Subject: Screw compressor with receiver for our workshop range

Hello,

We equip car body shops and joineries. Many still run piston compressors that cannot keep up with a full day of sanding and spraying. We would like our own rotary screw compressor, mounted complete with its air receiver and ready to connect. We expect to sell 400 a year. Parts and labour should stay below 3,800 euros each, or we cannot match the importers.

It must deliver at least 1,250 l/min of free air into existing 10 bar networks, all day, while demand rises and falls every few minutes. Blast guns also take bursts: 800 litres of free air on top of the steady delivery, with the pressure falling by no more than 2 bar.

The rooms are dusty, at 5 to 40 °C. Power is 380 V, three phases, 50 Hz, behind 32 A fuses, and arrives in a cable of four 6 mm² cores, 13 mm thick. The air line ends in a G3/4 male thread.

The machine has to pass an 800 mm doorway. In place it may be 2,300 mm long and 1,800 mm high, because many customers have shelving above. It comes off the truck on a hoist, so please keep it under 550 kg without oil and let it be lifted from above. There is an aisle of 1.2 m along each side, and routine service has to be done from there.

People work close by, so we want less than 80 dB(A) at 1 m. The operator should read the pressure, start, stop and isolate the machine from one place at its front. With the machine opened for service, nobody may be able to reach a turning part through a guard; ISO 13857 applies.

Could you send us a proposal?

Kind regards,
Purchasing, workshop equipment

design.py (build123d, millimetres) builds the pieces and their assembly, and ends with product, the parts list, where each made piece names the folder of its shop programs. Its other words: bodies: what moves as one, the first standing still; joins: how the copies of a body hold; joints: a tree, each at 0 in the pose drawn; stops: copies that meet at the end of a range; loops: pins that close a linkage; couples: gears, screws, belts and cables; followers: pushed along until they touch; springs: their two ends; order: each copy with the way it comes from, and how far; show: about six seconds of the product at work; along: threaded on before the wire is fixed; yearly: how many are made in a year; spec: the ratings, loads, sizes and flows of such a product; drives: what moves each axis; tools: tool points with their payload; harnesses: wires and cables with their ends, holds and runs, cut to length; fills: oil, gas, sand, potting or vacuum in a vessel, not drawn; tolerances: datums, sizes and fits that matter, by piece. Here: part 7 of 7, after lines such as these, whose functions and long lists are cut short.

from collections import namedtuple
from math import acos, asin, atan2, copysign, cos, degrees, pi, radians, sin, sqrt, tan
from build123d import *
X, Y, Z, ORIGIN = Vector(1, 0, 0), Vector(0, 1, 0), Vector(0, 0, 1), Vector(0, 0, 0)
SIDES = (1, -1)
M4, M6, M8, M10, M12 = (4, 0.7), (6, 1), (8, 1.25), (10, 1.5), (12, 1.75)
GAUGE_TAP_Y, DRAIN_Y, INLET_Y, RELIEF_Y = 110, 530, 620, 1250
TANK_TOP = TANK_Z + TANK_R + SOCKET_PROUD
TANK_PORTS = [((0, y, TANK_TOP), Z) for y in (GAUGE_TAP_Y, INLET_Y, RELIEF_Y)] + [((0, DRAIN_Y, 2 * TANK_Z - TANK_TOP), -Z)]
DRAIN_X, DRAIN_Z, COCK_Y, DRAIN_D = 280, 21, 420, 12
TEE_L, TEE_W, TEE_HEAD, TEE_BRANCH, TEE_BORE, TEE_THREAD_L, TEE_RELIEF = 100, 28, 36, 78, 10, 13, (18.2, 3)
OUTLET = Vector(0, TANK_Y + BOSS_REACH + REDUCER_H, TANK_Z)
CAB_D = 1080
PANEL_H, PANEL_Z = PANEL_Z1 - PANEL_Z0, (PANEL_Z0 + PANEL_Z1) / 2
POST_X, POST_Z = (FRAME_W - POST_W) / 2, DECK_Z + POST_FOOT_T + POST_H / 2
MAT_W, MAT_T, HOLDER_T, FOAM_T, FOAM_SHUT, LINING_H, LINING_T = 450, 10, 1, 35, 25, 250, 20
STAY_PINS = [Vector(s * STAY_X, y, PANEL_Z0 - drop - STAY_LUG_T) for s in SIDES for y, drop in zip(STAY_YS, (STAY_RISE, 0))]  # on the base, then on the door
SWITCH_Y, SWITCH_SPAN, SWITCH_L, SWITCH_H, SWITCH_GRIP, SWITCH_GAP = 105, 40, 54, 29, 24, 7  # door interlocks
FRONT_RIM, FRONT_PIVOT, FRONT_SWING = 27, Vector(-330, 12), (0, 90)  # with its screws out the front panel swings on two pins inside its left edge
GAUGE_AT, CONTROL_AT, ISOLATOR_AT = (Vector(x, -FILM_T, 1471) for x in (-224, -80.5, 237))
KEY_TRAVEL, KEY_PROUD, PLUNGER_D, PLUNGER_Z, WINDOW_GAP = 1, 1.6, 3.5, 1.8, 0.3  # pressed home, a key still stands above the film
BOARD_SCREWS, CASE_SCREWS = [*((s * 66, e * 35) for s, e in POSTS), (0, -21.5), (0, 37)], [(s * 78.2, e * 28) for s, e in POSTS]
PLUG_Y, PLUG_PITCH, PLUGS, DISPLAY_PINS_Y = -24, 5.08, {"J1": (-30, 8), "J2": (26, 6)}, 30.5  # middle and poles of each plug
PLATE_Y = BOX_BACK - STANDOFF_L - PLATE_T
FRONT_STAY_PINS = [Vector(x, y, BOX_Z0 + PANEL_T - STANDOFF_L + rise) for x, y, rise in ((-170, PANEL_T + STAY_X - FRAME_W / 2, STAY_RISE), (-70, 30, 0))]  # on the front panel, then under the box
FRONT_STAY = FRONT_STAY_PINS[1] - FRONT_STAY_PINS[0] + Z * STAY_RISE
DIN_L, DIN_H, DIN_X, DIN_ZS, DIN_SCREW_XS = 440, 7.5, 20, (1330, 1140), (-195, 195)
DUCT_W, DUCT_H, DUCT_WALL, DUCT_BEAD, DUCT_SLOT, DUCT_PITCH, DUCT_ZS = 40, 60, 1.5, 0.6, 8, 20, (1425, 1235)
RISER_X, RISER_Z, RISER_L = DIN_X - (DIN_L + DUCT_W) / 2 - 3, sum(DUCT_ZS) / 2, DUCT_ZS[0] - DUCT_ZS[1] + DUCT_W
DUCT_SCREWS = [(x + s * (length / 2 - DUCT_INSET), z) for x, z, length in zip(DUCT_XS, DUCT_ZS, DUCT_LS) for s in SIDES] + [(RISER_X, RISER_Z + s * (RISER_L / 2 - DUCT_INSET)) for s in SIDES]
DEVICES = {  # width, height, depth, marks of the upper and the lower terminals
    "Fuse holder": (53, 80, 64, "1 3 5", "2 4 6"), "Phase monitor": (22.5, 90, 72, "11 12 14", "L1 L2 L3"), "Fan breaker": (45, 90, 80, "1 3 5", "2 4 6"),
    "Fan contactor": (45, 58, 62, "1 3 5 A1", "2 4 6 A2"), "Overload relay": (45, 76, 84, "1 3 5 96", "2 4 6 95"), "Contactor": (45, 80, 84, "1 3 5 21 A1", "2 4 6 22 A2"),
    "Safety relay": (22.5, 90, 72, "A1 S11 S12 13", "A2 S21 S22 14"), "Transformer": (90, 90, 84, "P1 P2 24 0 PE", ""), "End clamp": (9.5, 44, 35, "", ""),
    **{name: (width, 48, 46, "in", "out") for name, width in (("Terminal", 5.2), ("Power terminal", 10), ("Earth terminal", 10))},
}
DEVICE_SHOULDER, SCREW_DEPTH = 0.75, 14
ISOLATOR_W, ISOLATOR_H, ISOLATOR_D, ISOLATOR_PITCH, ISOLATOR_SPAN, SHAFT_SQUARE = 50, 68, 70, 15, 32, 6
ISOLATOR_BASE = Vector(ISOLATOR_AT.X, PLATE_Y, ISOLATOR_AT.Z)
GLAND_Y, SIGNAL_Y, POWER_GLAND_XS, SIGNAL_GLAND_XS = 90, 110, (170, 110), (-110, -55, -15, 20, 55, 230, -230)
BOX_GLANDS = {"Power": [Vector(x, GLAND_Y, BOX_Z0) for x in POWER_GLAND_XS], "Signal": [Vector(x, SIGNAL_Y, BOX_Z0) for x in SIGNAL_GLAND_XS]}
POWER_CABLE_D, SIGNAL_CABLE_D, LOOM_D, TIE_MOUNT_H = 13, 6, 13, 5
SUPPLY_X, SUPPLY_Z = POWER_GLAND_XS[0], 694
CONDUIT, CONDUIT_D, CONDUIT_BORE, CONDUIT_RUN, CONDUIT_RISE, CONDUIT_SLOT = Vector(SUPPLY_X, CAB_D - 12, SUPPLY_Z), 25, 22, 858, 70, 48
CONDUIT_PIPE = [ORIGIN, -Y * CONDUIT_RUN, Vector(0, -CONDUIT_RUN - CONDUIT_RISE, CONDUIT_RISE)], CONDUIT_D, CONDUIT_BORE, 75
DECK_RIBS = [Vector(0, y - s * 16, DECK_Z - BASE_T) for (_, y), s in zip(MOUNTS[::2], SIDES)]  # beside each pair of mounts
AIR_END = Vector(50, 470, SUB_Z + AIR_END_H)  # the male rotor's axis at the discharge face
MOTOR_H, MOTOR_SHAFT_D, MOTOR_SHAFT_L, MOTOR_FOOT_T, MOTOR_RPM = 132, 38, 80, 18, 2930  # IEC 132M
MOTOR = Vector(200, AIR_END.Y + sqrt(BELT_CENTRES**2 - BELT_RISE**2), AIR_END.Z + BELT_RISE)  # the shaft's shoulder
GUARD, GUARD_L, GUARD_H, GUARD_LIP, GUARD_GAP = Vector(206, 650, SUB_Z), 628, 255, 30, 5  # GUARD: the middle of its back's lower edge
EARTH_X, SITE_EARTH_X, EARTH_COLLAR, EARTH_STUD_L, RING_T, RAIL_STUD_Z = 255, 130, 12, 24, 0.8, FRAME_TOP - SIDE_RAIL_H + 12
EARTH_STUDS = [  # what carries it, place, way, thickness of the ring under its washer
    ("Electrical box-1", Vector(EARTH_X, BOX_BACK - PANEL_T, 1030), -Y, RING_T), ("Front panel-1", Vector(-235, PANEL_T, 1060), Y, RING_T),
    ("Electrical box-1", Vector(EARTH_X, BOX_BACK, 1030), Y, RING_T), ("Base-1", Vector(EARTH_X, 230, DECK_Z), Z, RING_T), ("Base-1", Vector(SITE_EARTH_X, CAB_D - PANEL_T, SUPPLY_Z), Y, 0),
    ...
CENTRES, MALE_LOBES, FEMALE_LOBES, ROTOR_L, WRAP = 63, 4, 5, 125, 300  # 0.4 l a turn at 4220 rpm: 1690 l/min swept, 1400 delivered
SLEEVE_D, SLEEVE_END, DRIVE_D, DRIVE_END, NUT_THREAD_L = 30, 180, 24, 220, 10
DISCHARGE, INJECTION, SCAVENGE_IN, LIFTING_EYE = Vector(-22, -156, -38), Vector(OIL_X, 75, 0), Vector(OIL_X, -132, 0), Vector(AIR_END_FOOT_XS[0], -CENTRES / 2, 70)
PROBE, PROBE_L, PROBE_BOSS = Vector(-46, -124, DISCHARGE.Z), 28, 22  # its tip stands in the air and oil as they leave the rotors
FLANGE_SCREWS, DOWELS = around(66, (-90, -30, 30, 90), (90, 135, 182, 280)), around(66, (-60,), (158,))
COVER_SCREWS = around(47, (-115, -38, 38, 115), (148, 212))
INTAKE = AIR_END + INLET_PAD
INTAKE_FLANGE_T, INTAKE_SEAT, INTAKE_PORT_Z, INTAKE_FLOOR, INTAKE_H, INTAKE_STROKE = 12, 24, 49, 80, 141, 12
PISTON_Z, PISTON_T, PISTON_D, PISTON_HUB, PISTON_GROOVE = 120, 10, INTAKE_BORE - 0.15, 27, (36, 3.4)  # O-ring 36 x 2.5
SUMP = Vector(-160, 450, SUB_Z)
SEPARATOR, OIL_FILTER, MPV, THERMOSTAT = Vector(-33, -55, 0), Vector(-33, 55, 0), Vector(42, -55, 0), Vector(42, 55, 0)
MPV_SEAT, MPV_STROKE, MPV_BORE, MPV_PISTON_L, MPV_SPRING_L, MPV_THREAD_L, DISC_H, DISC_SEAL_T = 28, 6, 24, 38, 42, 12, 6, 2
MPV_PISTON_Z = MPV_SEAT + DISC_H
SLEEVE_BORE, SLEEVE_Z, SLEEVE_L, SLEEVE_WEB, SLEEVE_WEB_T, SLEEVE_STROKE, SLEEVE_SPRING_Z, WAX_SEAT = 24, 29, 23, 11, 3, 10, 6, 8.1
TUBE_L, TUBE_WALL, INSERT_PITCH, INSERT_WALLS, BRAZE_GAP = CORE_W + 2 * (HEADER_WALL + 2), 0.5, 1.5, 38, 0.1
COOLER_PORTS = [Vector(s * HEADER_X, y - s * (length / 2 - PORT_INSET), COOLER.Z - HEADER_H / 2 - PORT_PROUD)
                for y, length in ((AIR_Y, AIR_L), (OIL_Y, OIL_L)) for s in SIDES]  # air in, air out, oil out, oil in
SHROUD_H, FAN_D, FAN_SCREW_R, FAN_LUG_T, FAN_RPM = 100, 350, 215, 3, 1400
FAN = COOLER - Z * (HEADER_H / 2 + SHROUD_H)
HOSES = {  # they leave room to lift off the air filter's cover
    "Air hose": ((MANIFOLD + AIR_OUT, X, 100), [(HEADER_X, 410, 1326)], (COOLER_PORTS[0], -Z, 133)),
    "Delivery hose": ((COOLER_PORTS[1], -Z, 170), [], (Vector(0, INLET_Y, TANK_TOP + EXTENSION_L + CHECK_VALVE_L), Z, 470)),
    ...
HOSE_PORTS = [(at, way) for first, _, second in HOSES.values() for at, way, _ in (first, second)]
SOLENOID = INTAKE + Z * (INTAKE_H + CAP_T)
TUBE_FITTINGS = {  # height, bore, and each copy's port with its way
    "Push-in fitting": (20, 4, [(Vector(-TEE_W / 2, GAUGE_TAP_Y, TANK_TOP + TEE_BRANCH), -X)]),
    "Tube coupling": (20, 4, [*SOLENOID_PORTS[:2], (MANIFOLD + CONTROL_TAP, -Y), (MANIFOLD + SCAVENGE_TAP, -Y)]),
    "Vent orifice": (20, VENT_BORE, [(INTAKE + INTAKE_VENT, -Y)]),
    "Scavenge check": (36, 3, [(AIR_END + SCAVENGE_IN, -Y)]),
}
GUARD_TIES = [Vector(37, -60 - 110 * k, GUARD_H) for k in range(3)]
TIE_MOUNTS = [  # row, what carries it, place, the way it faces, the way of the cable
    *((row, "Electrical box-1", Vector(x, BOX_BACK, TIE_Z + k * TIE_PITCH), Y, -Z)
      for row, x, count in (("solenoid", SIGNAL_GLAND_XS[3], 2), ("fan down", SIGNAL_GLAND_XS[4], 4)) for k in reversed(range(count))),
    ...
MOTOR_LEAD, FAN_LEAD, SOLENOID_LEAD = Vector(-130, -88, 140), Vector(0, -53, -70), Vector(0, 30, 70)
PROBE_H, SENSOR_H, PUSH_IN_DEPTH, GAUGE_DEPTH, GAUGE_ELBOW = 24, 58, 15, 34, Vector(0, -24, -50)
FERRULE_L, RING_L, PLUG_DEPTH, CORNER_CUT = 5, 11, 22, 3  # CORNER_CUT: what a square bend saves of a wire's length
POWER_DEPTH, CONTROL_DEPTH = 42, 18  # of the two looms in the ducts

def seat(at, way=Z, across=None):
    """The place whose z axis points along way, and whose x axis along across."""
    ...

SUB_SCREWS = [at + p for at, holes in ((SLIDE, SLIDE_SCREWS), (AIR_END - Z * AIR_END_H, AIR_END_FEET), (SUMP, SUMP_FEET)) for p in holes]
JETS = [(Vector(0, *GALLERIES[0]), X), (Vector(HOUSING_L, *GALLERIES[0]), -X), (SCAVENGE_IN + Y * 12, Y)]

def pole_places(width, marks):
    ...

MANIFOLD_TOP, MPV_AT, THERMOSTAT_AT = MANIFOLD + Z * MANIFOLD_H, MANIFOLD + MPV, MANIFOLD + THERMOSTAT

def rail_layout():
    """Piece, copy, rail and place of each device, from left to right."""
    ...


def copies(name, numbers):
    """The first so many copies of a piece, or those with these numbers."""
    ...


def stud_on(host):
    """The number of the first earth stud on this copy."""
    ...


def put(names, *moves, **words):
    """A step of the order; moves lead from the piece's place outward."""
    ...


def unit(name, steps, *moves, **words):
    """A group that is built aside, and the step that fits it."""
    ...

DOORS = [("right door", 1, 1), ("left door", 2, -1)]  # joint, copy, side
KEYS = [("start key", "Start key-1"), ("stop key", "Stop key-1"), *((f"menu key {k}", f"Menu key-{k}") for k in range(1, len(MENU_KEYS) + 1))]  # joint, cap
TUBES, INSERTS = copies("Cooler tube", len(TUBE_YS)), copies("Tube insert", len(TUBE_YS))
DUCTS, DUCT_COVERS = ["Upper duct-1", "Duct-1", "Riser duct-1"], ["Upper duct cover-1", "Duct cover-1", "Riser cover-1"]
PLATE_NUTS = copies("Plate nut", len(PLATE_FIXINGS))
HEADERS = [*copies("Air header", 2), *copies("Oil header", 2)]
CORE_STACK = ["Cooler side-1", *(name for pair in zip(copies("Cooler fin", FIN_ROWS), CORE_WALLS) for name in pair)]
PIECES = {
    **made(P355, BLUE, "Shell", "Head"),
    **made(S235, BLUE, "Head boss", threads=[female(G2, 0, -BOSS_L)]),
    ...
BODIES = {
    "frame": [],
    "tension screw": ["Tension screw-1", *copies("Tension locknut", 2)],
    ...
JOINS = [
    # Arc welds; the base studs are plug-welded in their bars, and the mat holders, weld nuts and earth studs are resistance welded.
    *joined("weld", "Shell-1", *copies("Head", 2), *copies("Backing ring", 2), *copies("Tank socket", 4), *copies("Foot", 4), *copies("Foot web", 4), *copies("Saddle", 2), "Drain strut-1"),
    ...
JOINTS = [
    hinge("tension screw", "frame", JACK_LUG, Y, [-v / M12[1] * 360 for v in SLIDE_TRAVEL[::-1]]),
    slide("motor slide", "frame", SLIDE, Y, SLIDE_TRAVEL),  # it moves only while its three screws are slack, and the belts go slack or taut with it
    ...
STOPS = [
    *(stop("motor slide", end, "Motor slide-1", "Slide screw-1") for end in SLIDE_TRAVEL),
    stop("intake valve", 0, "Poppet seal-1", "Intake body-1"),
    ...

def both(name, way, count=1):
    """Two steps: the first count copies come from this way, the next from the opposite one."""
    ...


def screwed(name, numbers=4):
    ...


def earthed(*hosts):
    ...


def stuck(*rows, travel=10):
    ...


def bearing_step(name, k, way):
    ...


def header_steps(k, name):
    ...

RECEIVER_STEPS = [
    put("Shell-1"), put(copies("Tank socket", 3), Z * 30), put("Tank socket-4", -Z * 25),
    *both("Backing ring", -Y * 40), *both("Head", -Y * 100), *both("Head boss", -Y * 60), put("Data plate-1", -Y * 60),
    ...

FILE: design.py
BASE_STEPS = [
    put("Base-1"), put("Gland weld nut-1", -Y * 20), put("Supply conduit-1", (Y - Z) * 70, turn={"at": CONDUIT + CONDUIT_PIPE[0][1] + (Z - Y) * 24, "axis": -X, "angle": 4}),
    *(put(f"Deck rib-{k}", -Z * 80, turn={"at": p + X * SUPPLY_X, "axis": Z * -s, "angle": 37}) for k, (p, s) in enumerate(zip(DECK_RIBS, SIDES), 1)),
    put(copies("Deck weld nut", 8), -Z * 80), put(copies("Base bar", 2), -Z * 30), put(copies("Base stud", 4), -Z * 30), put(copies("Hinge lug", (2, 4)) + copies("Stay lug", (1, 3)), -Z * 30),
    *earthed("Base-1"), *(put(copies("Panel nut", (2 * k - 1, 2 * k)), Y * e * 68, -Z * 80) for k, e in enumerate(SIDES, 1)),
    put(copies("Pipe grommet", 2), Z * 20), put("Grommet-1", (Z - Y) * 15), put("Power gland-3", Y * 30),
]
AIR_END_STEPS = [
    put("Rotor housing-1"), put("Eye bolt-1", Z * 20), *(put(f"Oil jet-{k}", way * -30) for k, (_, way) in enumerate(JETS, 1)),
    put(copies("Dowel", 2), -X * 30), *unit("rotors", [put("Male rotor-1"), put("Female rotor-1", -Y * 30)], -X * 240),
    put("Flange O-ring-1", -X * 80), put("Discharge flange-1", -X * 80), put(copies("Flange screw", len(FLANGE_SCREWS)), -X * 70),
    *(bearing_step(f"{rotor} roller", k, X * s) for k, s in enumerate(SIDES, 1) for rotor in ("Male", "Female")),
    put(["Male shim-1", "Female shim-1", "Male spacer-1", "Female spacer-1"], -X * 60), *(bearing_step(f"{rotor} thrust", k, -X) for k in (1, 2) for rotor in ("Male", "Female")),
    *(put([f"Male {piece}-1", f"Female {piece}-1"], -X * 30) for piece in ("locknut", "thrust ring", "disc spring")), put("Shaft sleeve-1", X * 90), put("Circlip-1", X * 30), *both("Cover gasket", X * 90),
    put("Outlet cover-1", -X * 30), *unit("seal cover", [put("Seal cover-1"), put("Lip seal-1", -X * 40)], X * 90),
    *both("Cover screw", X * 40, len(COVER_SCREWS)), put("Protection ring-1", X * 60), put("Rotor key-1", Z * 20), put("Temperature probe-1", -X * 40),
]
INTAKE_STEPS = [
    put("Intake body-1"), put("Stem bush-1", Z * 80),
    *unit("poppet", [put("Intake poppet-1"), put(["Poppet bush-1", "Poppet seal-1"], Z * 30), put("Bleed flap-1", -Z * 20), put("Poppet stem-1", Z * 40),
                     put("Stem washer-1", -Z * 20), put("Stem nut-2", -Z * 20)], -Z * 150), put("Intake spring-1", Z * 80),
    *unit("intake piston", [put("Intake piston-1"), put("Intake piston O-ring-1", Z * 20)], Z * 70), put("Stem nut-1", Z * 30),
    put("Intake cap O-ring-1", Z * 20), put("Intake cap-1", Z * 20), put(copies("Intake cap screw", 4), Z * 40), put("Solenoid valve-1", Z * 30), put("Silencer-1", X * 20),
]
SUMP_STEPS = [
    put("Sump shell-1"), put("Sump foot-1", -Z * 30), put(copies("Sump socket", (2, 3)), -X * 30), put(["Sump socket-1", "Sump inlet-1"], -Y * 100), put("Sump baffle-1", Z * 80),
    *unit("sump top", [put("Sump top-1"), put("Dip tube-1", -Z * 30)], Z * 380),
    put(["Oil drain valve-1", "Oil drain lever-1"], -Y * 30), put("Oil plug-1", -Y * 30), put("Oil plug-2", -X * 30), put(["Sight glass-1", "Sight glass window-1"], -X * 30),
    put("Sump safety valve-1", Z * 30), put(copies("Manifold O-ring", 2), Z * 20),
]
MANIFOLD_STEPS = [
    put("Manifold-1"), put("Air gallery plug-1", -X * 30), put("Bypass plug-1", X * 30), put("Standpipe-1", Z * 60), put(["Separator nipple-1", "Oil filter nipple-1"], Z * 120),
    *unit("valve piston", [put("Check disc-1"), *(put(f"Check {piece}-1", -Z * 20) for piece in ("seal", "washer", "nut")), put("Valve piston-1", Z * 40), put("Valve piston O-ring-1", Z * 20)], Z * 60),
    put("Valve spring-1", Z * 30), *unit("valve cap", [put("Valve cap-1"), put("Valve cap O-ring-1", -Z * 25)], Z * 80),
    put("Thermostat spring-1", Z * 80), put("Thermostat sleeve-1", Z * 60), put(["Wax element-1", "Wax element pin-1"], Z * 60), put("Oil plug-3", Z * 30),
]
COOLER_STEPS = [
    *unit("cooler core", [put(CORE_STACK[0]), *(put(name, Y * 30) for name in CORE_STACK[1:]), put(INSERTS, X * (TUBE_L + 50)),
                          *(step for k, name in enumerate(HEADERS) for step in header_steps(k, name)), put(copies("Cooler port", 4), -Z * 20)]),
    put(copies("Shroud nut", 4), Z * 15), put(copies("Hose adaptor", (2, 3, 6, 8)), -Z * 30), *both("Cooler vent plug", X * 20),
]
CAGE_STEPS = [
    put("Side rail-1"), put(copies("Cross rail", (3, 4)), -X * 30), put("Side rail-2", -X * 30), *both("Post", -Y * 30, 2), put(copies("Cross rail", 2), Z * 40),
    put(copies("Post foot", 4), -Z * 20), put(copies("Hinge lug", (1, 3)), Z * 40), put(copies("Front lug", 2), -X * 20), put(copies("Lid spacer", 2), -Z * 30),
    *earthed(*copies("Side rail", 2), "Post-4"), put(copies("Rail nut", 4), Z * 30), put(copies("Rail nut", (5, 6)), -Z * 30), *both("Post nut", X * 12, 2),
    put(copies("Hinge washer", (5, 6)), -Z * 20), put(copies("Hinge pin", (5, 6)), -Z * 30),
    *unit("cooler", COOLER_STEPS, -Z * 900),
    *(put(names, -Z * 20, Y * -e * 28, -Z * 250, Y * -e * 600) for k, e in enumerate(SIDES, 1) for names in (f"Backing strip-{k}", copies("Cooler screw", (2 * k - 1, 2 * k)))),
    *unit("fan", [put("Fan shroud-1"), put(copies("Fan nut", 4), Z * 20), put(["Fan motor-1", "Fan impeller-1"], -Z * 60), put(copies("Fan screw", 4), -Z * 20)], -Z * 850),
    put(copies("Shroud screw", 4), -Z * 20), *stuck("fan shroud", "fan rail"),
]
BOX_STEPS = [
    put("Electrical box-1"), *earthed("Electrical box-1"), put(copies("Standoff", 4), Y * 30), put("Standoff-5", Z * 30), *both("Switch nut", -X * 15, 2),
    put(copies("Power gland", 2) + copies("Signal gland", len(SIGNAL_GLAND_XS)), -Z * 30), put(copies("Power gland nut", 2) + copies("Signal gland nut", len(SIGNAL_GLAND_XS)), Z * 20),
    *unit("switchgear", [put("Mounting plate-1"), put(PLATE_NUTS, Y * 20), put(copies("DIN rail", 2), -Y * 20), put(copies("DIN rail screw", 4), -Y * 20),
                         *(put(copy, X * DIN_L if name == "End clamp" else -Y * 120) for name, copy, *_ in rail_layout()),
                         put(DUCTS, -Y * 120), put(copies("Duct screw", len(DUCT_SCREWS)), -Y * 80),
                         put(["Isolator switch-1", "Isolator shaft-1"], -Y * 120), put(copies("Isolator screw", 2), -Y * 150)], -Y * 200),
    put(copies("Plate screw", 4), -Y * 20), *stuck("motor", "solenoid", "fan across", "fan down", "feed", "gauge", "box loom"),
]
CONTROLLER_STEPS = [
    put("Bezel-1"), put([cap for _, cap in KEYS], Y * 50),
    *unit("board", [put("Controller board-1"), *(put([f"Key switch-{k}", f"Key plunger-{k}"], -Y * 20) for k in range(1, len(KEYS) + 1)),
                    put(copies("Lamp", 3), -Y * 20), put(["Display frame-1", "Display glass-1"], -Y * 20)], Y * 50),
    put(copies("Board screw", len(BOARD_SCREWS)), Y * 40), put("Face film-1", -Y * 20),
]
FRONT_STEPS = [
    put("Front panel-1"), put([*copies("Panel eye", 2), "Stay lug-5"], Y * 40), *earthed("Front panel-1"), put(copies("Pivot bush", (5, 6)), -Z * 20),
    *(put(name, -Z * 20) for name in ("Front stay-1", "Stay bush-5", "Stay washer-5", "Stay screw-5")), *stuck("panel loom"),
    put(["Fascia-1", "Label-1"], -Y * 20), put("Warning label-1", -Y * 20), put(["Lining-1", "Box seal-1"], Y * 40),
    put(["Gauge case-1", "Gauge dial-1", "Gauge pointer-1", "Gauge window-1"], -Y * 70), put("Gauge clamp-1", Y * 70), put(copies("Gauge screw", 2), Y * 40), put("Gauge elbow-1", Y * 20),
    put(["Isolator plate-1", "Isolator knob-1"], -Y * 30), put("Isolator nut-1", Y * 40),
    *unit("controller", CONTROLLER_STEPS, -Y * 50), put("Controller cover-1", Y * 50), put(copies("Controller screw", 4), Y * 40),
]


def door_steps(door, k, s):
    pair, out = (2 * k - 1, 2 * k), X * s
    return [*unit(door, [put(f"Door-{k}"), put(f"Stay lug-{2 * k}", -Z * 20), *earthed(f"Door-{k}"), *(put(f"Pivot bush-{n}", Z * e * 20) for n, e in zip(pair, SIDES)),
                         *(put([f"Lock housing-{n}", f"Lock insert-{n}"], out * 50) for n in pair), put(copies("Lock nut", pair), out * -50),
                         put([f"Door foam-{k}", f"Door magnet-{k}"], out * -50), put(copies("Lock cam", pair), out * -20), put(copies("Cam screw", pair), out * -20)], Y * 20, out * 100),
            *(put(f"Hinge {piece}-{n}", Z * e * 30) for n, e in zip(pair, SIDES) for piece in ("washer", "pin")),
            put(f"Door stay-{k}", -Z * 20), *(put(copies(f"Stay {piece}", pair), -Z * 20) for piece in ("bush", "washer", "screw"))]


ORDER = [
    *unit("receiver", RECEIVER_STEPS),
    *unit("base", BASE_STEPS, Z * 220), put(copies("Base washer", 4), -Z * 30), put(copies("Base nut", 4), -Z * 30), put(copies("Vibration mount", 4), Z * 40),
    put(["Inlet extension-1", "Gauge tee-1"], Z * 80), put(["Check valve-1", "Pressure sensor-1"], Z * 30),
    *unit("subframe", [put("Subframe-1"), put(copies("Subframe weld nut", len(SUB_SCREWS)), -Z * 40), put("Tension lug-1", Z * 20), *earthed("Subframe-1")], Z * 120), *screwed("Mount"),
    *unit("motor slide", [put("Motor slide-1"), put("Slide lug-1", Z * 20)], Z * 60), *screwed("Slide", (2, 3)), *stuck("temperature"),
    put("Tension locknut-1", Z * 50), put("Tension locknut-2", Z * 50), put("Tension screw-1", Y * 110),
    put(["Motor case-1", "Motor shaft-1"], Z * 100), put("Motor key-1", Z * 20),
    *(put(copies(piece, (k, k + 2)), Z * 32, Y * s * 50, Z * 300) for piece in ("Motor washer", "Motor screw") for k, s in enumerate(SIDES, 1)),
    *unit("air end", AIR_END_STEPS, Z * 400), *screwed("Air end"),
    put("Intake O-ring-1", Z * 20), *unit("intake valve", INTAKE_STEPS, Z * 200), put(copies("Intake screw", 4), Z * 40),
    *unit("guard case", [put("Guard case-1"), put(copies("Guard nut", 2), -Z * 20)], X * 100), put(copies("Guard screw", 2), Z * 20, X * 60),
    put(["Motor pulley-1", "Rotor pulley-1"], X * 80), put(["Motor bush-1", "Rotor bush-1"], X * 80), put(copies("Motor bush screw", 2) + copies("Rotor bush screw", 2), X * 50),
    put(copies("Belt", 2), in_place="wound"),  # endless: laid over the pulleys with the motor slid in
    *screwed("Slide", (1,)), put("Guard cover-1", X * 40), put(copies("Guard screw", (3, 4)), Z * 20), put(copies("Guard screw", (5, 6)), X * 20),
    *unit("sump", [*SUMP_STEPS, *unit("manifold", MANIFOLD_STEPS, Z * 100), put(copies("Manifold screw", 4), Z * 100)], Z * 400), *screwed("Sump"),
    put(copies("Pipe coupling", 2), -Y * 30), put("Discharge pipe-1", -Y * 30),
    *(put(f"{piece}-{k}", way * 25) for piece, (*_, ports) in TUBE_FITTINGS.items() for k, (_, way) in enumerate(ports, 1)),
    put("Oil stop valve-1", Y * 25), *(put(f"Hose adaptor-{k}", way * 25) for k, (at, way) in enumerate(HOSE_PORTS, 1) if at not in COOLER_PORTS),
    *unit("intake elbow", [put("Intake elbow-1"), put("Hose clamp-1", -Y * 30), put("Hose clamp-2", Z * 30)], Y * 40),
    put("Air filter base-1", Z * 40), put("Air filter element-1", Z * 150), put("Air filter cover-1", Z * 150), put("Wing nut-1", Z * 30),
    *unit("cage", CAGE_STEPS, Z * 700),
    *(put(copies(piece, (2 * k - 1, 2 * k)), Z * 35, Y * -e * 80) for piece in ("Post washer", "Post screw") for k, e in enumerate(SIDES, 1)),
    # Each hose comes with its ends crimped on, and is bent into place as they are screwed on
    put(f"Hose end-{len(HOSE_PORTS)}", Y * 60, -X * 600), *(put(f"Hose end-{k}", way * 20) for k, (_, way) in enumerate(HOSE_PORTS[:-1], 1)),
    put([f"{name}-1" for name in HOSES], in_place="threaded"),
    put("Separator-1", Z * 85, -X * 300), put("Oil filter-1", Z * 25, -X * 300),
    *unit("electrical box", BOX_STEPS, -Y * 200), put(copies("Box shim", 4), -Y * 50), *both("Box screw", -X * 20, 2), *stuck("right door", "left door", travel=50),
    *both("Door switch", X * 50), *both("Switch screw", X * 50, 2),
    put([*DUCT_COVERS, "Supply cover-1", "Isolator shroud-1"], -Y * 30), *unit("front panel", FRONT_STEPS, Z * 16, -(X + Y) * 80, turn={"at": FRONT_PIVOT, "axis": -Z, "angle": 45}),
    *(put(f"Stay {piece}-6", -Z * 40, Y * 40, -X * 600) for piece in ("bush", "washer", "screw")),
    *(step for door in DOORS for step in door_steps(*door)),
    *unit("rear panel", [put("Rear panel-1"), put(copies("Mat holder", 3), Y * 40), *earthed("Rear panel-1"), put(copies("Top nut", 2), -Z * 20), put("Lining-2", -Y * 40)], Y * 60),
    *both("Panel screw", -Y * 20, 2), *unit("lid", [put("Lid-1"), *earthed("Lid-1"), put(["Lining-3", *copies("Exhaust baffle", 2)], -Z * 40)], Z * 50), put(copies("Lid screw", 4), Z * 40),
    put("Filter mat-1", Z * MAT_W),
]


def lead(on, at, out, by="lead"):
    return {"on": on, "by": by, "at": at, "out": out}


def tie(on, at, along):
    return {"tie": on, "at": Vector(at), "along": along}


def gland(kind, k):
    return {"by": f"{kind} gland-{k}", "at": BOX_GLANDS[kind][k - 1] - Z * 10, "along": Z, "after": BOX_FITTED}


def in_line(ties):
    """Ties along a straight way, with the lengths between them."""
    return [ties[0], *(item for a, b in zip(ties, ties[1:]) for item in (round((b["at"] - a["at"]).length) + 0.5, b))]


def tied(name, d=SIGNAL_CABLE_D):
    return in_line([tie(f"Tie mount-{k}", at + face * (TIE_MOUNT_H + d / 2), along) for k, (row, _, at, face, along) in enumerate(TIE_MOUNTS, 1) if row == name])


def down_the_box(row, entry, loop):
    """Over a row of tie mounts, and in a drip loop of this length up into a gland."""
    ties, end = tied(row), gland("Signal", entry)
    return [*ties, loop, (ties[-1]["at"] + end["at"]) / 2 - Z * 0.4 * loop, end]


def clamp(terminal):
    """The mouth of a terminal on the rails, named by its device and mark."""
    device, mark = terminal.split(":")
    name, _, _, at = next(row for row in rail_layout() if row[1] == device)
    width, height, depth, upper, lower = DEVICES[name]
    way, marks = (Z, upper) if mark in upper.split() else (-Z, lower)
    return lead(device, at + (pole_places(width, marks)[mark], SCREW_DEPTH - DEVICE_SHOULDER * depth, way.Z * height / 2), way, "ferrule")


def tube_end(piece, k=1):
    height, _, ports = TUBE_FITTINGS[piece]
    at, way = ports[k - 1]
    return lead(f"{piece}-{k}", at + way * height, way, "fitting")


def line(name, kind, d, first, way, last):
    """One cable or tube; way lists free lengths, points and holds in turn."""
    holds = {f"hold {k}": item for k, item in enumerate(way) if isinstance(item, dict)}
    run = ["first", *(f"hold {k}" if isinstance(item, dict) else item for k, item in enumerate(way)), "last"]
    return {"name": name, "after": BOX_FITTED, "ends": {"first": first, "last": last}, "holds": holds, "runs": [run],
            "cables": [{"kind": kind, "d": d, "from": "first", "to": "last"}]}


def field_cable(name, mm2, first, way, amps, cores, kind="cable"):
    """A cable that is stripped above its gland; a core is net, colour and, if it goes straight there, its terminal."""
    d, strip = POWER_CABLE_D if mm2 > 1.5 else SIGNAL_CABLE_D, way[-1]["at"] + Z * 35
    harness = line(name, f"{len(cores)}x{mm2} {kind}", d, first, [*way, 35], {"by": "strip", "at": strip, "along": Z})
    harness["cables"][0]["cores"], harness["wires"] = [], []
    for k, (net, colour, *terminal) in enumerate(cores, 1):
        load, slack = (0, 18) if net == "PE" else (amps, 5)
        harness["cables"][0]["cores"].append([net, str(k), str(k), colour, load])
        for end in map(clamp, terminal):
            harness["ends"][f"core {k}"] = {**end, "after": BOX_FITTED}
            harness["runs"].append(["last", round(1.05 * (end["at"] - strip).length) + slack, f"core {k}"])
            harness["wires"].append([net, f"last.{k}", f"core {k}.1", f"{mm2} mm2 {colour}", load])
    return harness


def terminals(first, *cores):
    return [(net, colour, f"Terminal-{k}:out") for k, (net, colour) in enumerate(cores, first)]


def dressed(first, last, *points, cut=CORNER_CUT, **words):
    """A run that is bent by hand along these points, of which the outer two are where its free length starts and ends."""
    legs = [b - a for a, b in zip(points, points[1:])]
    length = sum(leg.length for leg in legs) - sum(cut * (a.get_angle(b) / 90) ** 3 for a, b in zip(legs, legs[1:]))
    return {"via": [first, round(length), *points[1:-1], last], "dressed": True, **words}


def slot_x(x):
    return DIN_X + DUCT_PITCH * ((x - DIN_X) // DUCT_PITCH + 0.5)


def panel_wires(name, wires, **ends):
    """A harness without its runs; a wire is net, from, to, size and amps."""
    ends.update({pin: clamp(pin) for wire in wires for pin in wire[1:3] if ":" in pin})
    return {"name": name, "after": BOX_FITTED, "ends": ends, "holds": {}, "runs": [],
            "wires": [[net, *(f"{pin}.1" if ":" in pin else pin for pin in pins), size, amps] for net, *pins, size, amps in wires]}


def in_ducts(harness, depth, **ways):
    """Lays a harness at one depth in the ducts. Wires leave by the slot nearest their terminal; ways lead from a duct to the other ends."""
    y, breakouts = PLATE_Y - depth, {}

    def duct_z(point):
        return min(DUCT_ZS, key=lambda z: abs(z - point.Z))

    for label, end in harness["ends"].items():
        if ":" in label:
            at, out = end["at"], end["out"]
            ways[label] = [Vector(slot_x(at.X), (at.Y + y) / 2, duct_z(at)) - out * DUCT_W / 2, at + out * 2 * FERRULE_L, at + out * FERRULE_L]
    for label, points in ways.items():
        at = Vector(DIN_X + 2 * DUCT_PITCH * round((points[0].X - DIN_X) / (2 * DUCT_PITCH)), y, duct_z(points[0]))
        name = f"duct {DUCT_ZS.index(at.Z) + 1} at {at.X:.0f}"
        breakouts[name], harness["holds"][name] = at, {"at": at, "along": X}
        harness["runs"].append(dressed(name, label, at, *points))
    trunk = sorted(breakouts.items(), key=lambda item: (item[1].X - RISER_X) * (item[1].Z - RISER_Z))
    for (first, a), (last, b) in zip(trunk, trunk[1:]):
        corners = [Vector(RISER_X, y, p.Z) for p in (a, b) if a.Z != b.Z]
        harness["runs"].append({**dressed(first, last, a, *corners, b), "in": DUCTS[2 if corners else DUCT_ZS.index(a.Z)]})
    return harness


def chain(net, size, amps, *pins):
    return [(net, a, b, size, amps) for a, b in zip(pins, pins[1:])]


def poles(pattern, marks=(1, 3, 5)):
    return [pattern.format(mark) for mark in marks]


def phases(nets, mm2, amps, *stops):
    """A chain for each net, through its own pole of each stop."""
    return [wire for net, *pins in zip(nets.split(), *stops) for wire in chain(net, f"{mm2} mm2 black", amps, *pins)]


def control_wiring():
    """From the upper duct its loom goes down the left wall, and hangs in a loop across the front panel's hinge."""
    harness = panel_wires("Control wiring", CONTROL_WIRES, **{ref: {"board": "Controller board-1", "ref": ref} for ref in PLUGS})
    (wall,), (panel,) = tied("box loom", LOOM_D), tied("panel loom", LOOM_D)
    slot = Vector(slot_x(RISER_X + DUCT_W), PLATE_Y - CONTROL_DEPTH, DUCT_ZS[0] + DUCT_W / 2)
    harness["holds"] = {"wall": wall, "panel": {**panel, "after": "@front panel"}}
    harness["runs"] = [{"via": ["wall", 380, (wall["at"] + panel["at"]) / 2 - Z * 170, "panel"], "cover": "spiral"}]
    for ref, (x, _) in PLUGS.items():
        plug, rise = CONTROL_AT + (x, PLUG_DEPTH, PLUG_Y), panel["at"] + Z * 25
        harness["runs"].append(dressed("panel", ref, panel["at"], rise, Vector(plug.X, plug.Y + 30, rise.Z + 10), plug + Y * 30, plug))
    return in_ducts(harness, CONTROL_DEPTH, wall=[slot, slot + Z * 35, Vector(wall["at"].X, wall["at"].Y + 8, slot.Z + 35), wall["at"] + Z * 30, wall["at"]])

def motor_cable(*way):
    """Its cores go through the lower duct to the overload relay, and to the delta and star contactors."""
    cable = field_cable("Motor", 2.5, lead("Motor case-1", MOTOR + MOTOR_LEAD, -Y), way, 12.7,
                        [*((net, "black") for net in "U1 V1 W1 W2 U2 V2".split()), (*EARTH, "Earth terminal-2:out")], "XLPE cable, 90 C")
    cores = panel_wires("Motor", phases("U1 V1 W1", 2.5, 12.7, poles("last.{}", (1, 2, 3)), poles("Overload relay-1:{}", OUTPUTS))
                        + phases("W2 U2 V2", 2.5, 12.7, poles("last.{}", (4, 5, 6)), poles("Contactor-2:{}", OUTPUTS))
                        + phases("W2 U2 V2", 2.5, 7.3, poles("Contactor-2:{}", OUTPUTS), poles("Contactor-3:{}", OUTPUTS)))
    strip = cable["ends"]["last"]["at"]
    ends = cable["ends"] | {label: {**end, "after": BOX_FITTED} for label, end in cores["ends"].items()}
    return in_ducts({**cable, "after": "Guard screw-6", "ends": ends, "wires": cable["wires"] + cores["wires"]}, POWER_DEPTH,
                    last=[Vector(strip.X, PLATE_Y - POWER_DEPTH, DUCT_ZS[1] - DUCT_W / 2), strip])


def feed():
    """These wires stay live with the isolator off, so they run sleeved and outside the ducts."""
    sources = poles("Power terminal-{}:in", (1, 2, 3))
    harness = panel_wires("Feed", phases("L1 L2 L3", 6, 23, sources, poles("isolator.{}", (1, 2, 3))), isolator=ISOLATOR_IN)
    fork, held, end = harness["ends"][sources[1]]["at"] + (0, -45, 28), *tied("feed", 12), ISOLATOR_IN["at"] - Z * FERRULE_L
    harness["holds"] = {"fork": {"at": fork, "along": -Y}, "tie": held}
    harness["runs"] = [*(dressed(label, "fork", *(harness["ends"][label]["at"] + Z * rise for rise in (FERRULE_L, 28)), fork) for label in sources),
                       dressed("fork", "tie", fork, fork - Y * 25, held["at"] - Z * 40, held["at"], cover="sleeve"),
                       dressed("tie", "isolator", held["at"], held["at"] + Z * 35, end - Z * 35, end, cover="sleeve")]
    return harness


def ring(k, out):
    """A ring terminal under the nut of an earth stud."""
    _, at, way, _ = EARTH_STUDS[k - 1]
    return {**lead(f"Earth stud-{k}", at + way * EARTH_COLLAR, out, "ring M6"), "row": way}


def bond(name, terminal, stud, *points):
    """An earth wire from the rail to a stud; the points are taken from the terminal."""
    end = ring(stud, Z)
    harness = panel_wires(name, chain("PE", EARTH_WIRE, 0, terminal, "ring.1"), ring=end)
    start, face = harness["ends"][terminal]["at"], end["at"]
    return {**harness, "runs": [dressed(terminal, "ring", start + Z * FERRULE_L, *(start + p for p in points), face + Z * 3 * RING_L + end["row"] * 6, face + Z * RING_L, cut=5)]}


def frame_bond():
    """From the back of the electrical box down to the deck, past the coated joints of the posts."""
    box, deck = ring(3, -Z), ring(4, -Y)
    top, foot = box["at"] + Y * 6 - Z * 3 * RING_L, deck["at"] + Z * 6 - Y * 3 * RING_L
    return {**panel_wires("Frame earth", chain("PE", EARTH_WIRE, 0, "box.1", "deck.1"), box=box, deck=deck),
            "runs": [dressed("box", "deck", box["at"] - Z * RING_L, top, Vector(EARTH_X, top.Y, foot.Z), foot, deck["at"] - Y * RING_L, cut=5)]}


def earth_loop(name, after, first, last, *way):
    """A flexible earth wire between two rings, past a joint that is coated or insulates; way is its length and its points."""
    return {**panel_wires(f"{name} earth", chain("PE", "2.5 mm2 flex green-yellow", 0, "first.1", "last.1"), first=first, last=last), "after": after, "runs": [["first", *way, "last"]]}


def door_bond(door, k, s):
    rail, leaf = (ring(stud_on(f"{host}-{k}"), -Z) for host in ("Side rail", "Door"))
    return earth_loop(door.capitalize(), f"Hinge pin-{2 * k}", rail, leaf, 300, rail["at"] + (0, 10, -170), leaf["at"] - (s * 45, 0, 50))


BOX_FITTED, PHASES, SWITCH_CORES, EARTH = "Switch screw-4", ("brown", "black", "grey"), ("brown", "white", "blue", "black"), ("PE", "green-yellow")
COLD_TUBE, HOT_TUBE = ("PA hose 6x4", 6), ("PTFE hose 6x3", 6)  # the thick-walled PTFE is good for 18 bar at 110 C
ON_GUARD = [tie("Guard case-1", GUARD + p + Z * POWER_CABLE_D / 2, -Y) for p in GUARD_TIES]
OUTPUTS, AC, DC, EARTH_WIRE = (2, 4, 6), "0.75 mm2 600 V red", "0.5 mm2 600 V blue", "6 mm2 green-yellow"  # control wires share the ducts with 380 V
ISOLATOR_OUT, ISOLATOR_IN = ({**lead("Isolator switch-1", ISOLATOR_BASE + (0, -POWER_DEPTH, s * ISOLATOR_H / 2), Z * s, "ferrule"),
                              "row": X, "pitch": ISOLATOR_PITCH} for s in SIDES)
ISOLATOR_LOOP = [*(Vector(x, PLATE_Y - POWER_DEPTH, DUCT_ZS[0]) for x in (150, ISOLATOR_AT.X - 39)), *(ISOLATOR_OUT["at"] + p for p in ((-39, 0, 29), (0, 0, 29), (0, 0, FERRULE_L)))]
POWER_WIRES = [  # the contactors are line, delta and star; line and delta each have their own wires from the isolator, and no clamp takes more than two like wires
    *phases("R S T", 4, 12.7, poles("isolator.{}", (1, 2, 3)), poles("Contactor-2:{}")),
    *phases("R S T", 4, 13.5, poles("isolator.{}", (1, 2, 3)), poles("Contactor-1:{}")),
    *phases("R1 S1 T1", 2.5, 12.7, poles("Contactor-1:{}", OUTPUTS), poles("Overload relay-1:{}")),
    *chain("Y", "2.5 mm2 black", 7.3, *poles("Contactor-3:{}")),
    *phases("R S T", 4, 0.8, poles("Contactor-1:{}"), poles("Fan breaker-1:{}")),
    *phases("R2 S2 T2", 1.5, 0.5, poles("Phase monitor-1:L{}", (1, 2, 3)), poles("Fan breaker-1:{}", OUTPUTS), poles("Fan contactor-1:{}")),
    *phases("FU FV FW", 1.5, 0.5, poles("Fan contactor-1:{}", OUTPUTS), poles("Terminal-{}:in", (13, 14, 15))),
    *phases("R S", 4, 0.3, poles("Fan breaker-1:{}"), poles("Fuse holder-1:{}")),
    *phases("R3 S3", 1.5, 0.3, poles("Fuse holder-1:{}", OUTPUTS), poles("Transformer-1:P{}", (1, 2))),
]
CONTROL_WIRES = [
    *chain("SECONDARY", AC, 2, "Transformer-1:24", "Fuse holder-1:6"),
    *chain("PE", "1.5 mm2 green-yellow", 0, "Transformer-1:PE", "Earth terminal-1:in"),
    *chain("24V", AC, 2, "J1.1", "Fuse holder-1:5", "Safety relay-1:A1", "Safety relay-1:13", "Terminal-11:in"),
    *chain("GND", AC, 2, "J1.2", "Transformer-1:0", "Safety relay-1:A2", "Fan contactor-1:A2", *poles("Contactor-{}:A2", (1, 2, 3)), "Terminal-10:in"),
    *(wire for channel, left, right in ((1, 1, 16), (2, 3, 18)) for wire in (
        (f"S{channel}1", f"Safety relay-1:S{channel}1", f"Terminal-{left}:in", AC, 0.03), (f"DOOR{channel}", f"Terminal-{left + 1}:in", f"Terminal-{right}:in", AC, 0.03),
        (f"S{channel}2", f"Terminal-{right + 1}:in", f"Safety relay-1:S{channel}2", AC, 0.03))),
    *chain("SHUT", AC, 1.2, "Safety relay-1:14", "Overload relay-1:95"),
    *chain("SAFE", AC, 1.2, "J2.6", "Overload relay-1:96", "Phase monitor-1:11"),
    *chain("RUN", AC, 1.2, "Phase monitor-1:14", "J1.3"),
    *chain("LINE", AC, 0.3, "J1.4", "Contactor-1:A1"),
    *chain("DELTA", AC, 0.3, "J1.5", "Contactor-3:21"), *chain("DELTA COIL", AC, 0.3, "Contactor-3:22", "Contactor-2:A1"),  # star and delta lock each other out
    *chain("STAR", AC, 0.3, "J1.6", "Contactor-2:21"), *chain("STAR COIL", AC, 0.3, "Contactor-2:22", "Contactor-3:A1"),
    *chain("FAN", AC, 0.2, "J1.7", "Fan contactor-1:A1"),
    *chain("LOAD", AC, 0.4, "J1.8", "Terminal-9:in"),
    *chain("TK", AC, 0.01, "J2.5", "Terminal-12:in"),
    *((net, f"J2.{k}", f"Terminal-{k + 4}:in", DC, 0.02) for k, net in enumerate(("TEMP", "GND", "LOOP", "PRESSURE"), 1)),
]

# Supplies: 3 x 380 V 50 Hz, 23 A, from the site's 32 A fuses by 4 x 6 mm2 through the base's gland and the conduit to the power terminals and the isolator;
#   these fuses let through a tenth of what 2.5 mm2 bears in a short circuit, and each branch ends in its own overload device;
#   24 V AC, 4 A, from the transformer, fused on both sides and earthed on one, for the controller (J1), the coils and the solenoid.
# Motor: line, star and delta contactors and the overload relay; 7 x 2.5 mm2 for 90 C, through the second power gland and along the belt guard's roof, away from sump and air end.
# Fan: breaker and fan contactor; 6 x 0.5 mm2 with its thermal contact, an input on J2. Solenoid and coils: the controller's relays on J1; 0.75 mm2.
# Pressure sensor (4 to 20 mA) and temperature probe: analogue inputs on J2; 2 x 0.34 mm2 screened each.
# Door switches: two channels of the safety relay, 30 mA each; 4 x 0.5 mm2. The front panel opens only with the isolator off.
# Safety relay, overload contact and phase monitor: in series with the supply of all coils and the solenoid.
# Earth: from the supply's terminal to the box, on to front panel, base and cage, and from these to subframe, doors, lid and rear panel.
# The stop key runs the machine down through the controller; the isolator is the emergency switch.
HARNESSES = [
    field_cable("Supply", 6, {"by": "open", "at": (SUPPLY_X, CAB_D + 70, SUPPLY_Z), "out": -Y},
                [62, {"by": "Power gland-3", "at": (SUPPLY_X, CAB_D + 8, SUPPLY_Z), "along": -Y}, 1215,
                 *(CONDUIT + p for p in (-Y * CONDUIT_RUN / 2, Y * (30 - CONDUIT_RUN), CONDUIT_PIPE[0][-1])), gland("Power", 1)], 23,
                [*((f"L{k}", colour, f"Power terminal-{k}:out") for k, colour in enumerate(PHASES, 1)), (*EARTH, "Earth terminal-3:out")]),
    motor_cable(300, (155, 675, 1060), *in_line(ON_GUARD), 300, (200, 235, 1095), *tied("motor", POWER_CABLE_D), 265, (145, 127, 900), gland("Power", 2)),
    field_cable("Left door", 0.5, lead("Door switch-2", (-POST_X, SWITCH_Y, PANEL_Z - SWITCH_L / 2), -Z), [75, *tied("left door"), 330, (-270, 125, 930), (-150, 115, 910), gland("Signal", 1)], 0.03,
                terminals(1, *zip(("S11", "DOOR1", "S21", "DOOR2"), SWITCH_CORES))),
    field_cable("Temperature", 0.34, lead("Temperature probe-1", AIR_END + PROBE - X * PROBE_H, -X), [98, *tied("temperature"), 345, (-65, 150, 800), gland("Signal", 2)], 0.001,
                terminals(5, ("TEMP", "red"), ("GND", "white")), "screened silicone cable"),
    field_cable("Pressure", 0.34, {**lead("Pressure sensor-1", (0, GAUGE_TAP_Y, TANK_TOP + TEE_L + SENSOR_H), Z, "M12 4"), "row": X}, [130, gland("Signal", 3)], 0.02,
                terminals(7, ("LOOP", "brown"), ("PRESSURE", "white")), "screened cable"),
    field_cable("Solenoid", 0.75, lead("Solenoid valve-1", SOLENOID + SOLENOID_LEAD, Z), [435, (100, 330, 1200), *down_the_box("solenoid", 4, 148)], 0.4,
                terminals(9, ("LOAD", "brown"), ("GND", "blue"))),
    field_cable("Fan", 0.5, lead("Fan motor-1", FAN + FAN_LEAD, -Y),
                [130, tie("Fan motor-1", FAN + (0, -FAN_D / 2, -53), -Y), 105, tied("fan shroud")[0], 125, tied("fan shroud")[-1], 290, (235, 490, 1490), *tied("fan rail"),
                 138, *tied("fan across"), 122, *down_the_box("fan down", 5, 148)], 0.5,
                [*terminals(11, ("24V", "white"), ("TK", "white"), *zip(("FU", "FV", "FW"), PHASES)), (*EARTH, "Earth terminal-1:out")]),
    field_cable("Right door", 0.5, lead("Door switch-1", (POST_X, SWITCH_Y, PANEL_Z - SWITCH_L / 2), -Z), [75, *down_the_box("right door", 6, 148)], 0.03,
                terminals(16, *zip(("DOOR1", "S12", "DOOR2", "S22"), SWITCH_CORES))),
    feed(),
    bond("Box earth", "Earth terminal-3:in", 1, (0, 0, 25), (70, 0, 25), (70, 15, -70)),
    earth_loop("Panel", "@front panel", ring(18, -X), ring(2, Z), 280, (-215, 60, 1130)),
    frame_bond(),
    *(door_bond(*door) for door in DOORS),
    earth_loop("Cage", BOX_FITTED, ring(10, Z), ring(11, -Z), 125),
    earth_loop("Lid", "Lid screw-4", ring(12, -Z), ring(13, -X), 260, (-230, 290, 1500)),
    earth_loop("Rear panel", "Panel screw-4", ring(14, Z), ring(15, X), 148, (-210, 1030, 1195)),
    earth_loop("Subframe", "Mount screw-4", ring(16, X), ring(17, X), 145, (200, 245, 770)),
    in_ducts(panel_wires("Power wiring", POWER_WIRES, isolator=ISOLATOR_OUT), POWER_DEPTH, isolator=ISOLATOR_LOOP),
    control_wiring(),
    line("Gauge tube", *COLD_TUBE, tube_end("Push-in fitting"), [390, (-190, 100, 790), gland("Signal", 7), 180, *tied("gauge"), 370, (-150, 35, 1290)],
         lead("Gauge elbow-1", (seat(GAUGE_AT, -Y) * Pos(GAUGE_ELBOW)).position, -Z, "fitting")),
    line("Scavenge tube", *HOT_TUBE, tube_end("Tube coupling", 4), [525, (-150, 250, 1190), (50, 340, 1040)], tube_end("Scavenge check")),
    line("Control tube", *HOT_TUBE, tube_end("Tube coupling", 3), [425, (-140, 275, 1150), (20, 420, 1080)], tube_end("Tube coupling", 1)),
    line("Vent tube", *HOT_TUBE, tube_end("Tube coupling", 2), [190, (148, 330, 1015)], tube_end("Vent orifice")),
]
ON_LOAD = {"intake valve": INTAKE_STROKE, "minimum pressure valve": MPV_STROKE, "check disc": MPV_STROKE, "thermostat": SLEEVE_STROKE}

product = {
    "name": "Rotary screw compressor, 11 kW, on a 500 l receiver",
    "yearly": 400,
    "pieces": PIECES,
    "bodies": BODIES,
    "joins": JOINS,
    "joints": JOINTS,
    "stops": STOPS,
    "loops": [{"between": [f"{door} stay", door], "type": "slot", "at": STAY_PINS[2 * k - 1], "axis": Z, "along": Y} for door, k, _ in DOORS]
    + [{"between": ["front stay", "frame"], "type": "slot", "at": FRONT_STAY_PINS[1], "axis": Z, "along": FRONT_STAY.normalized()}],
    "couples": [
        *({"follows": "male rotor", "drive": "motor", "between": ["Rotor pulley-1", "Motor pulley-1"], "belt": belt} for belt in copies("Belt", 2)),
        {"follows": "female rotor", "drive": "male rotor", "ratio": -MALE_LOBES / FEMALE_LOBES, "between": ["Female rotor-1", "Male rotor-1"]},
        {"follows": "motor slide", "drive": "tension screw", "ratio": -M12[1] / 360, "between": ["Slide lug-1", "Tension screw-1"]},
        {"follows": "isolator shaft", "drive": "isolator", "ratio": 1, "between": ["Isolator shaft-1", "Isolator knob-1"]},
    ],
    "followers": [{"joint": f"{name} switch", "between": [f"Key plunger-{k}", cap], "toward": -1} for k, (name, cap) in enumerate(KEYS, 1)],
    "springs": [
        {"copy": "Intake spring-1", "from": ["frame", INTAKE + Z * INTAKE_FLOOR], "to": ["intake valve", INTAKE + Z * PISTON_Z]},
        {"copy": "Valve spring-1", "from": ["minimum pressure valve", MPV_AT + Z * (MPV_PISTON_Z + MPV_PISTON_L)], "to": ["frame", MPV_AT + Z * (MPV_PISTON_Z + MPV_PISTON_L + MPV_SPRING_L)]},
        {"copy": "Thermostat spring-1", "from": ["frame", THERMOSTAT_AT + Z * SLEEVE_SPRING_Z], "to": ["thermostat", THERMOSTAT_AT + Z * (SLEEVE_Z + SLEEVE_WEB)]},
    ],
    "drives": [
        {"joint": "motor", "by": ["Motor case-1", "Motor shaft-1"], "rated": 35.8, "peak": 79, "speed": 6 * MOTOR_RPM, "brake": False},
        {"joint": "fan", "by": ["Fan motor-1", "Fan impeller-1"], "rated": 0.9, "peak": 1.8, "speed": 6 * FAN_RPM, "brake": False},
    ],
    "tools": [{"on": "Male rotor-1", "at": AIR_END + X * ROTOR_L / 2, "payload_kg": 0}],
    "fills": [{"in": "Sump shell-1", "of": "mineral oil", "litres": 6}],
    "order": ORDER,
    "harnesses": HARNESSES,
    "tolerances": {"together": [["Rotor housing", "Discharge flange"]]},
    "show": [
        {"move": {"isolator": 90, "outlet valve": 90}, "seconds": 0.5},
        {"move": {"start key": KEY_TRAVEL}, "seconds": 0.1},
        {"move": {"start key": 0}, "seconds": 0.1},
        {"move": {"motor": 540, "fan": 270, "gauge": 169, **ON_LOAD, **{f"lock {k}": 90 for k in range(1, 5)}}, "seconds": 1.2, "steady": True},
        {"move": {"motor": 1080, "fan": 540, "right door": 90, "left door": 90}, "seconds": 1.2, "steady": True},
        {"move": {"motor": 2160, "fan": 1080, **dict.fromkeys(ON_LOAD, 0)}, "seconds": 3.4, "steady": True},
    ],
    "spec": {
        "size": [680, 2015, 1585],
        "grams": 475000,  # the pieces drawn come to about 524000
        "volts": 380, "watts": 11000, "rpm": MOTOR_RPM, "celsius": [5, 40],
        "hot": dict.fromkeys(("Rotor housing-1", "Discharge flange-1", "Discharge pipe-1", "Sump shell-1", "Manifold-1", "Wax element-1"), 100),  # in a room of 40 C
        "mates": [["Outlet valve-1", "G3/4 port"], ["Motor slide-1", "IEC 132M base"], ["Motor pulley-1", "taper hub 2012"], ["Rotor pulley-1", "taper hub 1610"],
                  ["Male rotor-1", "keyed shaft 24", AIR_END + X * DRIVE_END, X], ["Tank socket-3", "G1/2 port"], ["Discharge flange-1", "G3/4 port"]],
        "flows": [  # in the cooler and the filters the way is split, and the bore is that of its whole section
            {"of": "air", "bar": 10, "in": AIR_END + DISCHARGE + Y * 30, "out": (0, INLET_Y, TANK_TOP - 30), "bore": 8,
             "open": dict.fromkeys(("minimum pressure valve", "check disc"), MPV_STROKE), "shut": {"minimum pressure valve": 0, "check disc": 0}},
            {"of": "oil", "bar": 10, "in": SUMP + THERMOSTAT + Z * 40, "out": AIR_END + INJECTION - Y * 20, "bore": 4},
            {"of": "air", "bar": 10, "in": OUTLET - Y * 10, "out": OUTLET + Y * 50, "open": {"outlet valve": 90}, "shut": {"outlet valve": 0}, "bore": 15},
            {"of": "condensate", "bar": 10, "in": TANK_PORTS[-1][0], "out": (DRAIN_X, COCK_Y - 45, DRAIN_Z), "open": {"drain cock": 90}, "shut": {"drain cock": 0}, "bore": 6},
        ],
        "loads": [{"in": "Shell-1", "bar": 11}, *({"in": f"{name}-1", "bar": 14} for name in ("Sump shell", "Oil header", "Air header")), {"joint": "motor", "newton_metres": 35.8}],
    },
}
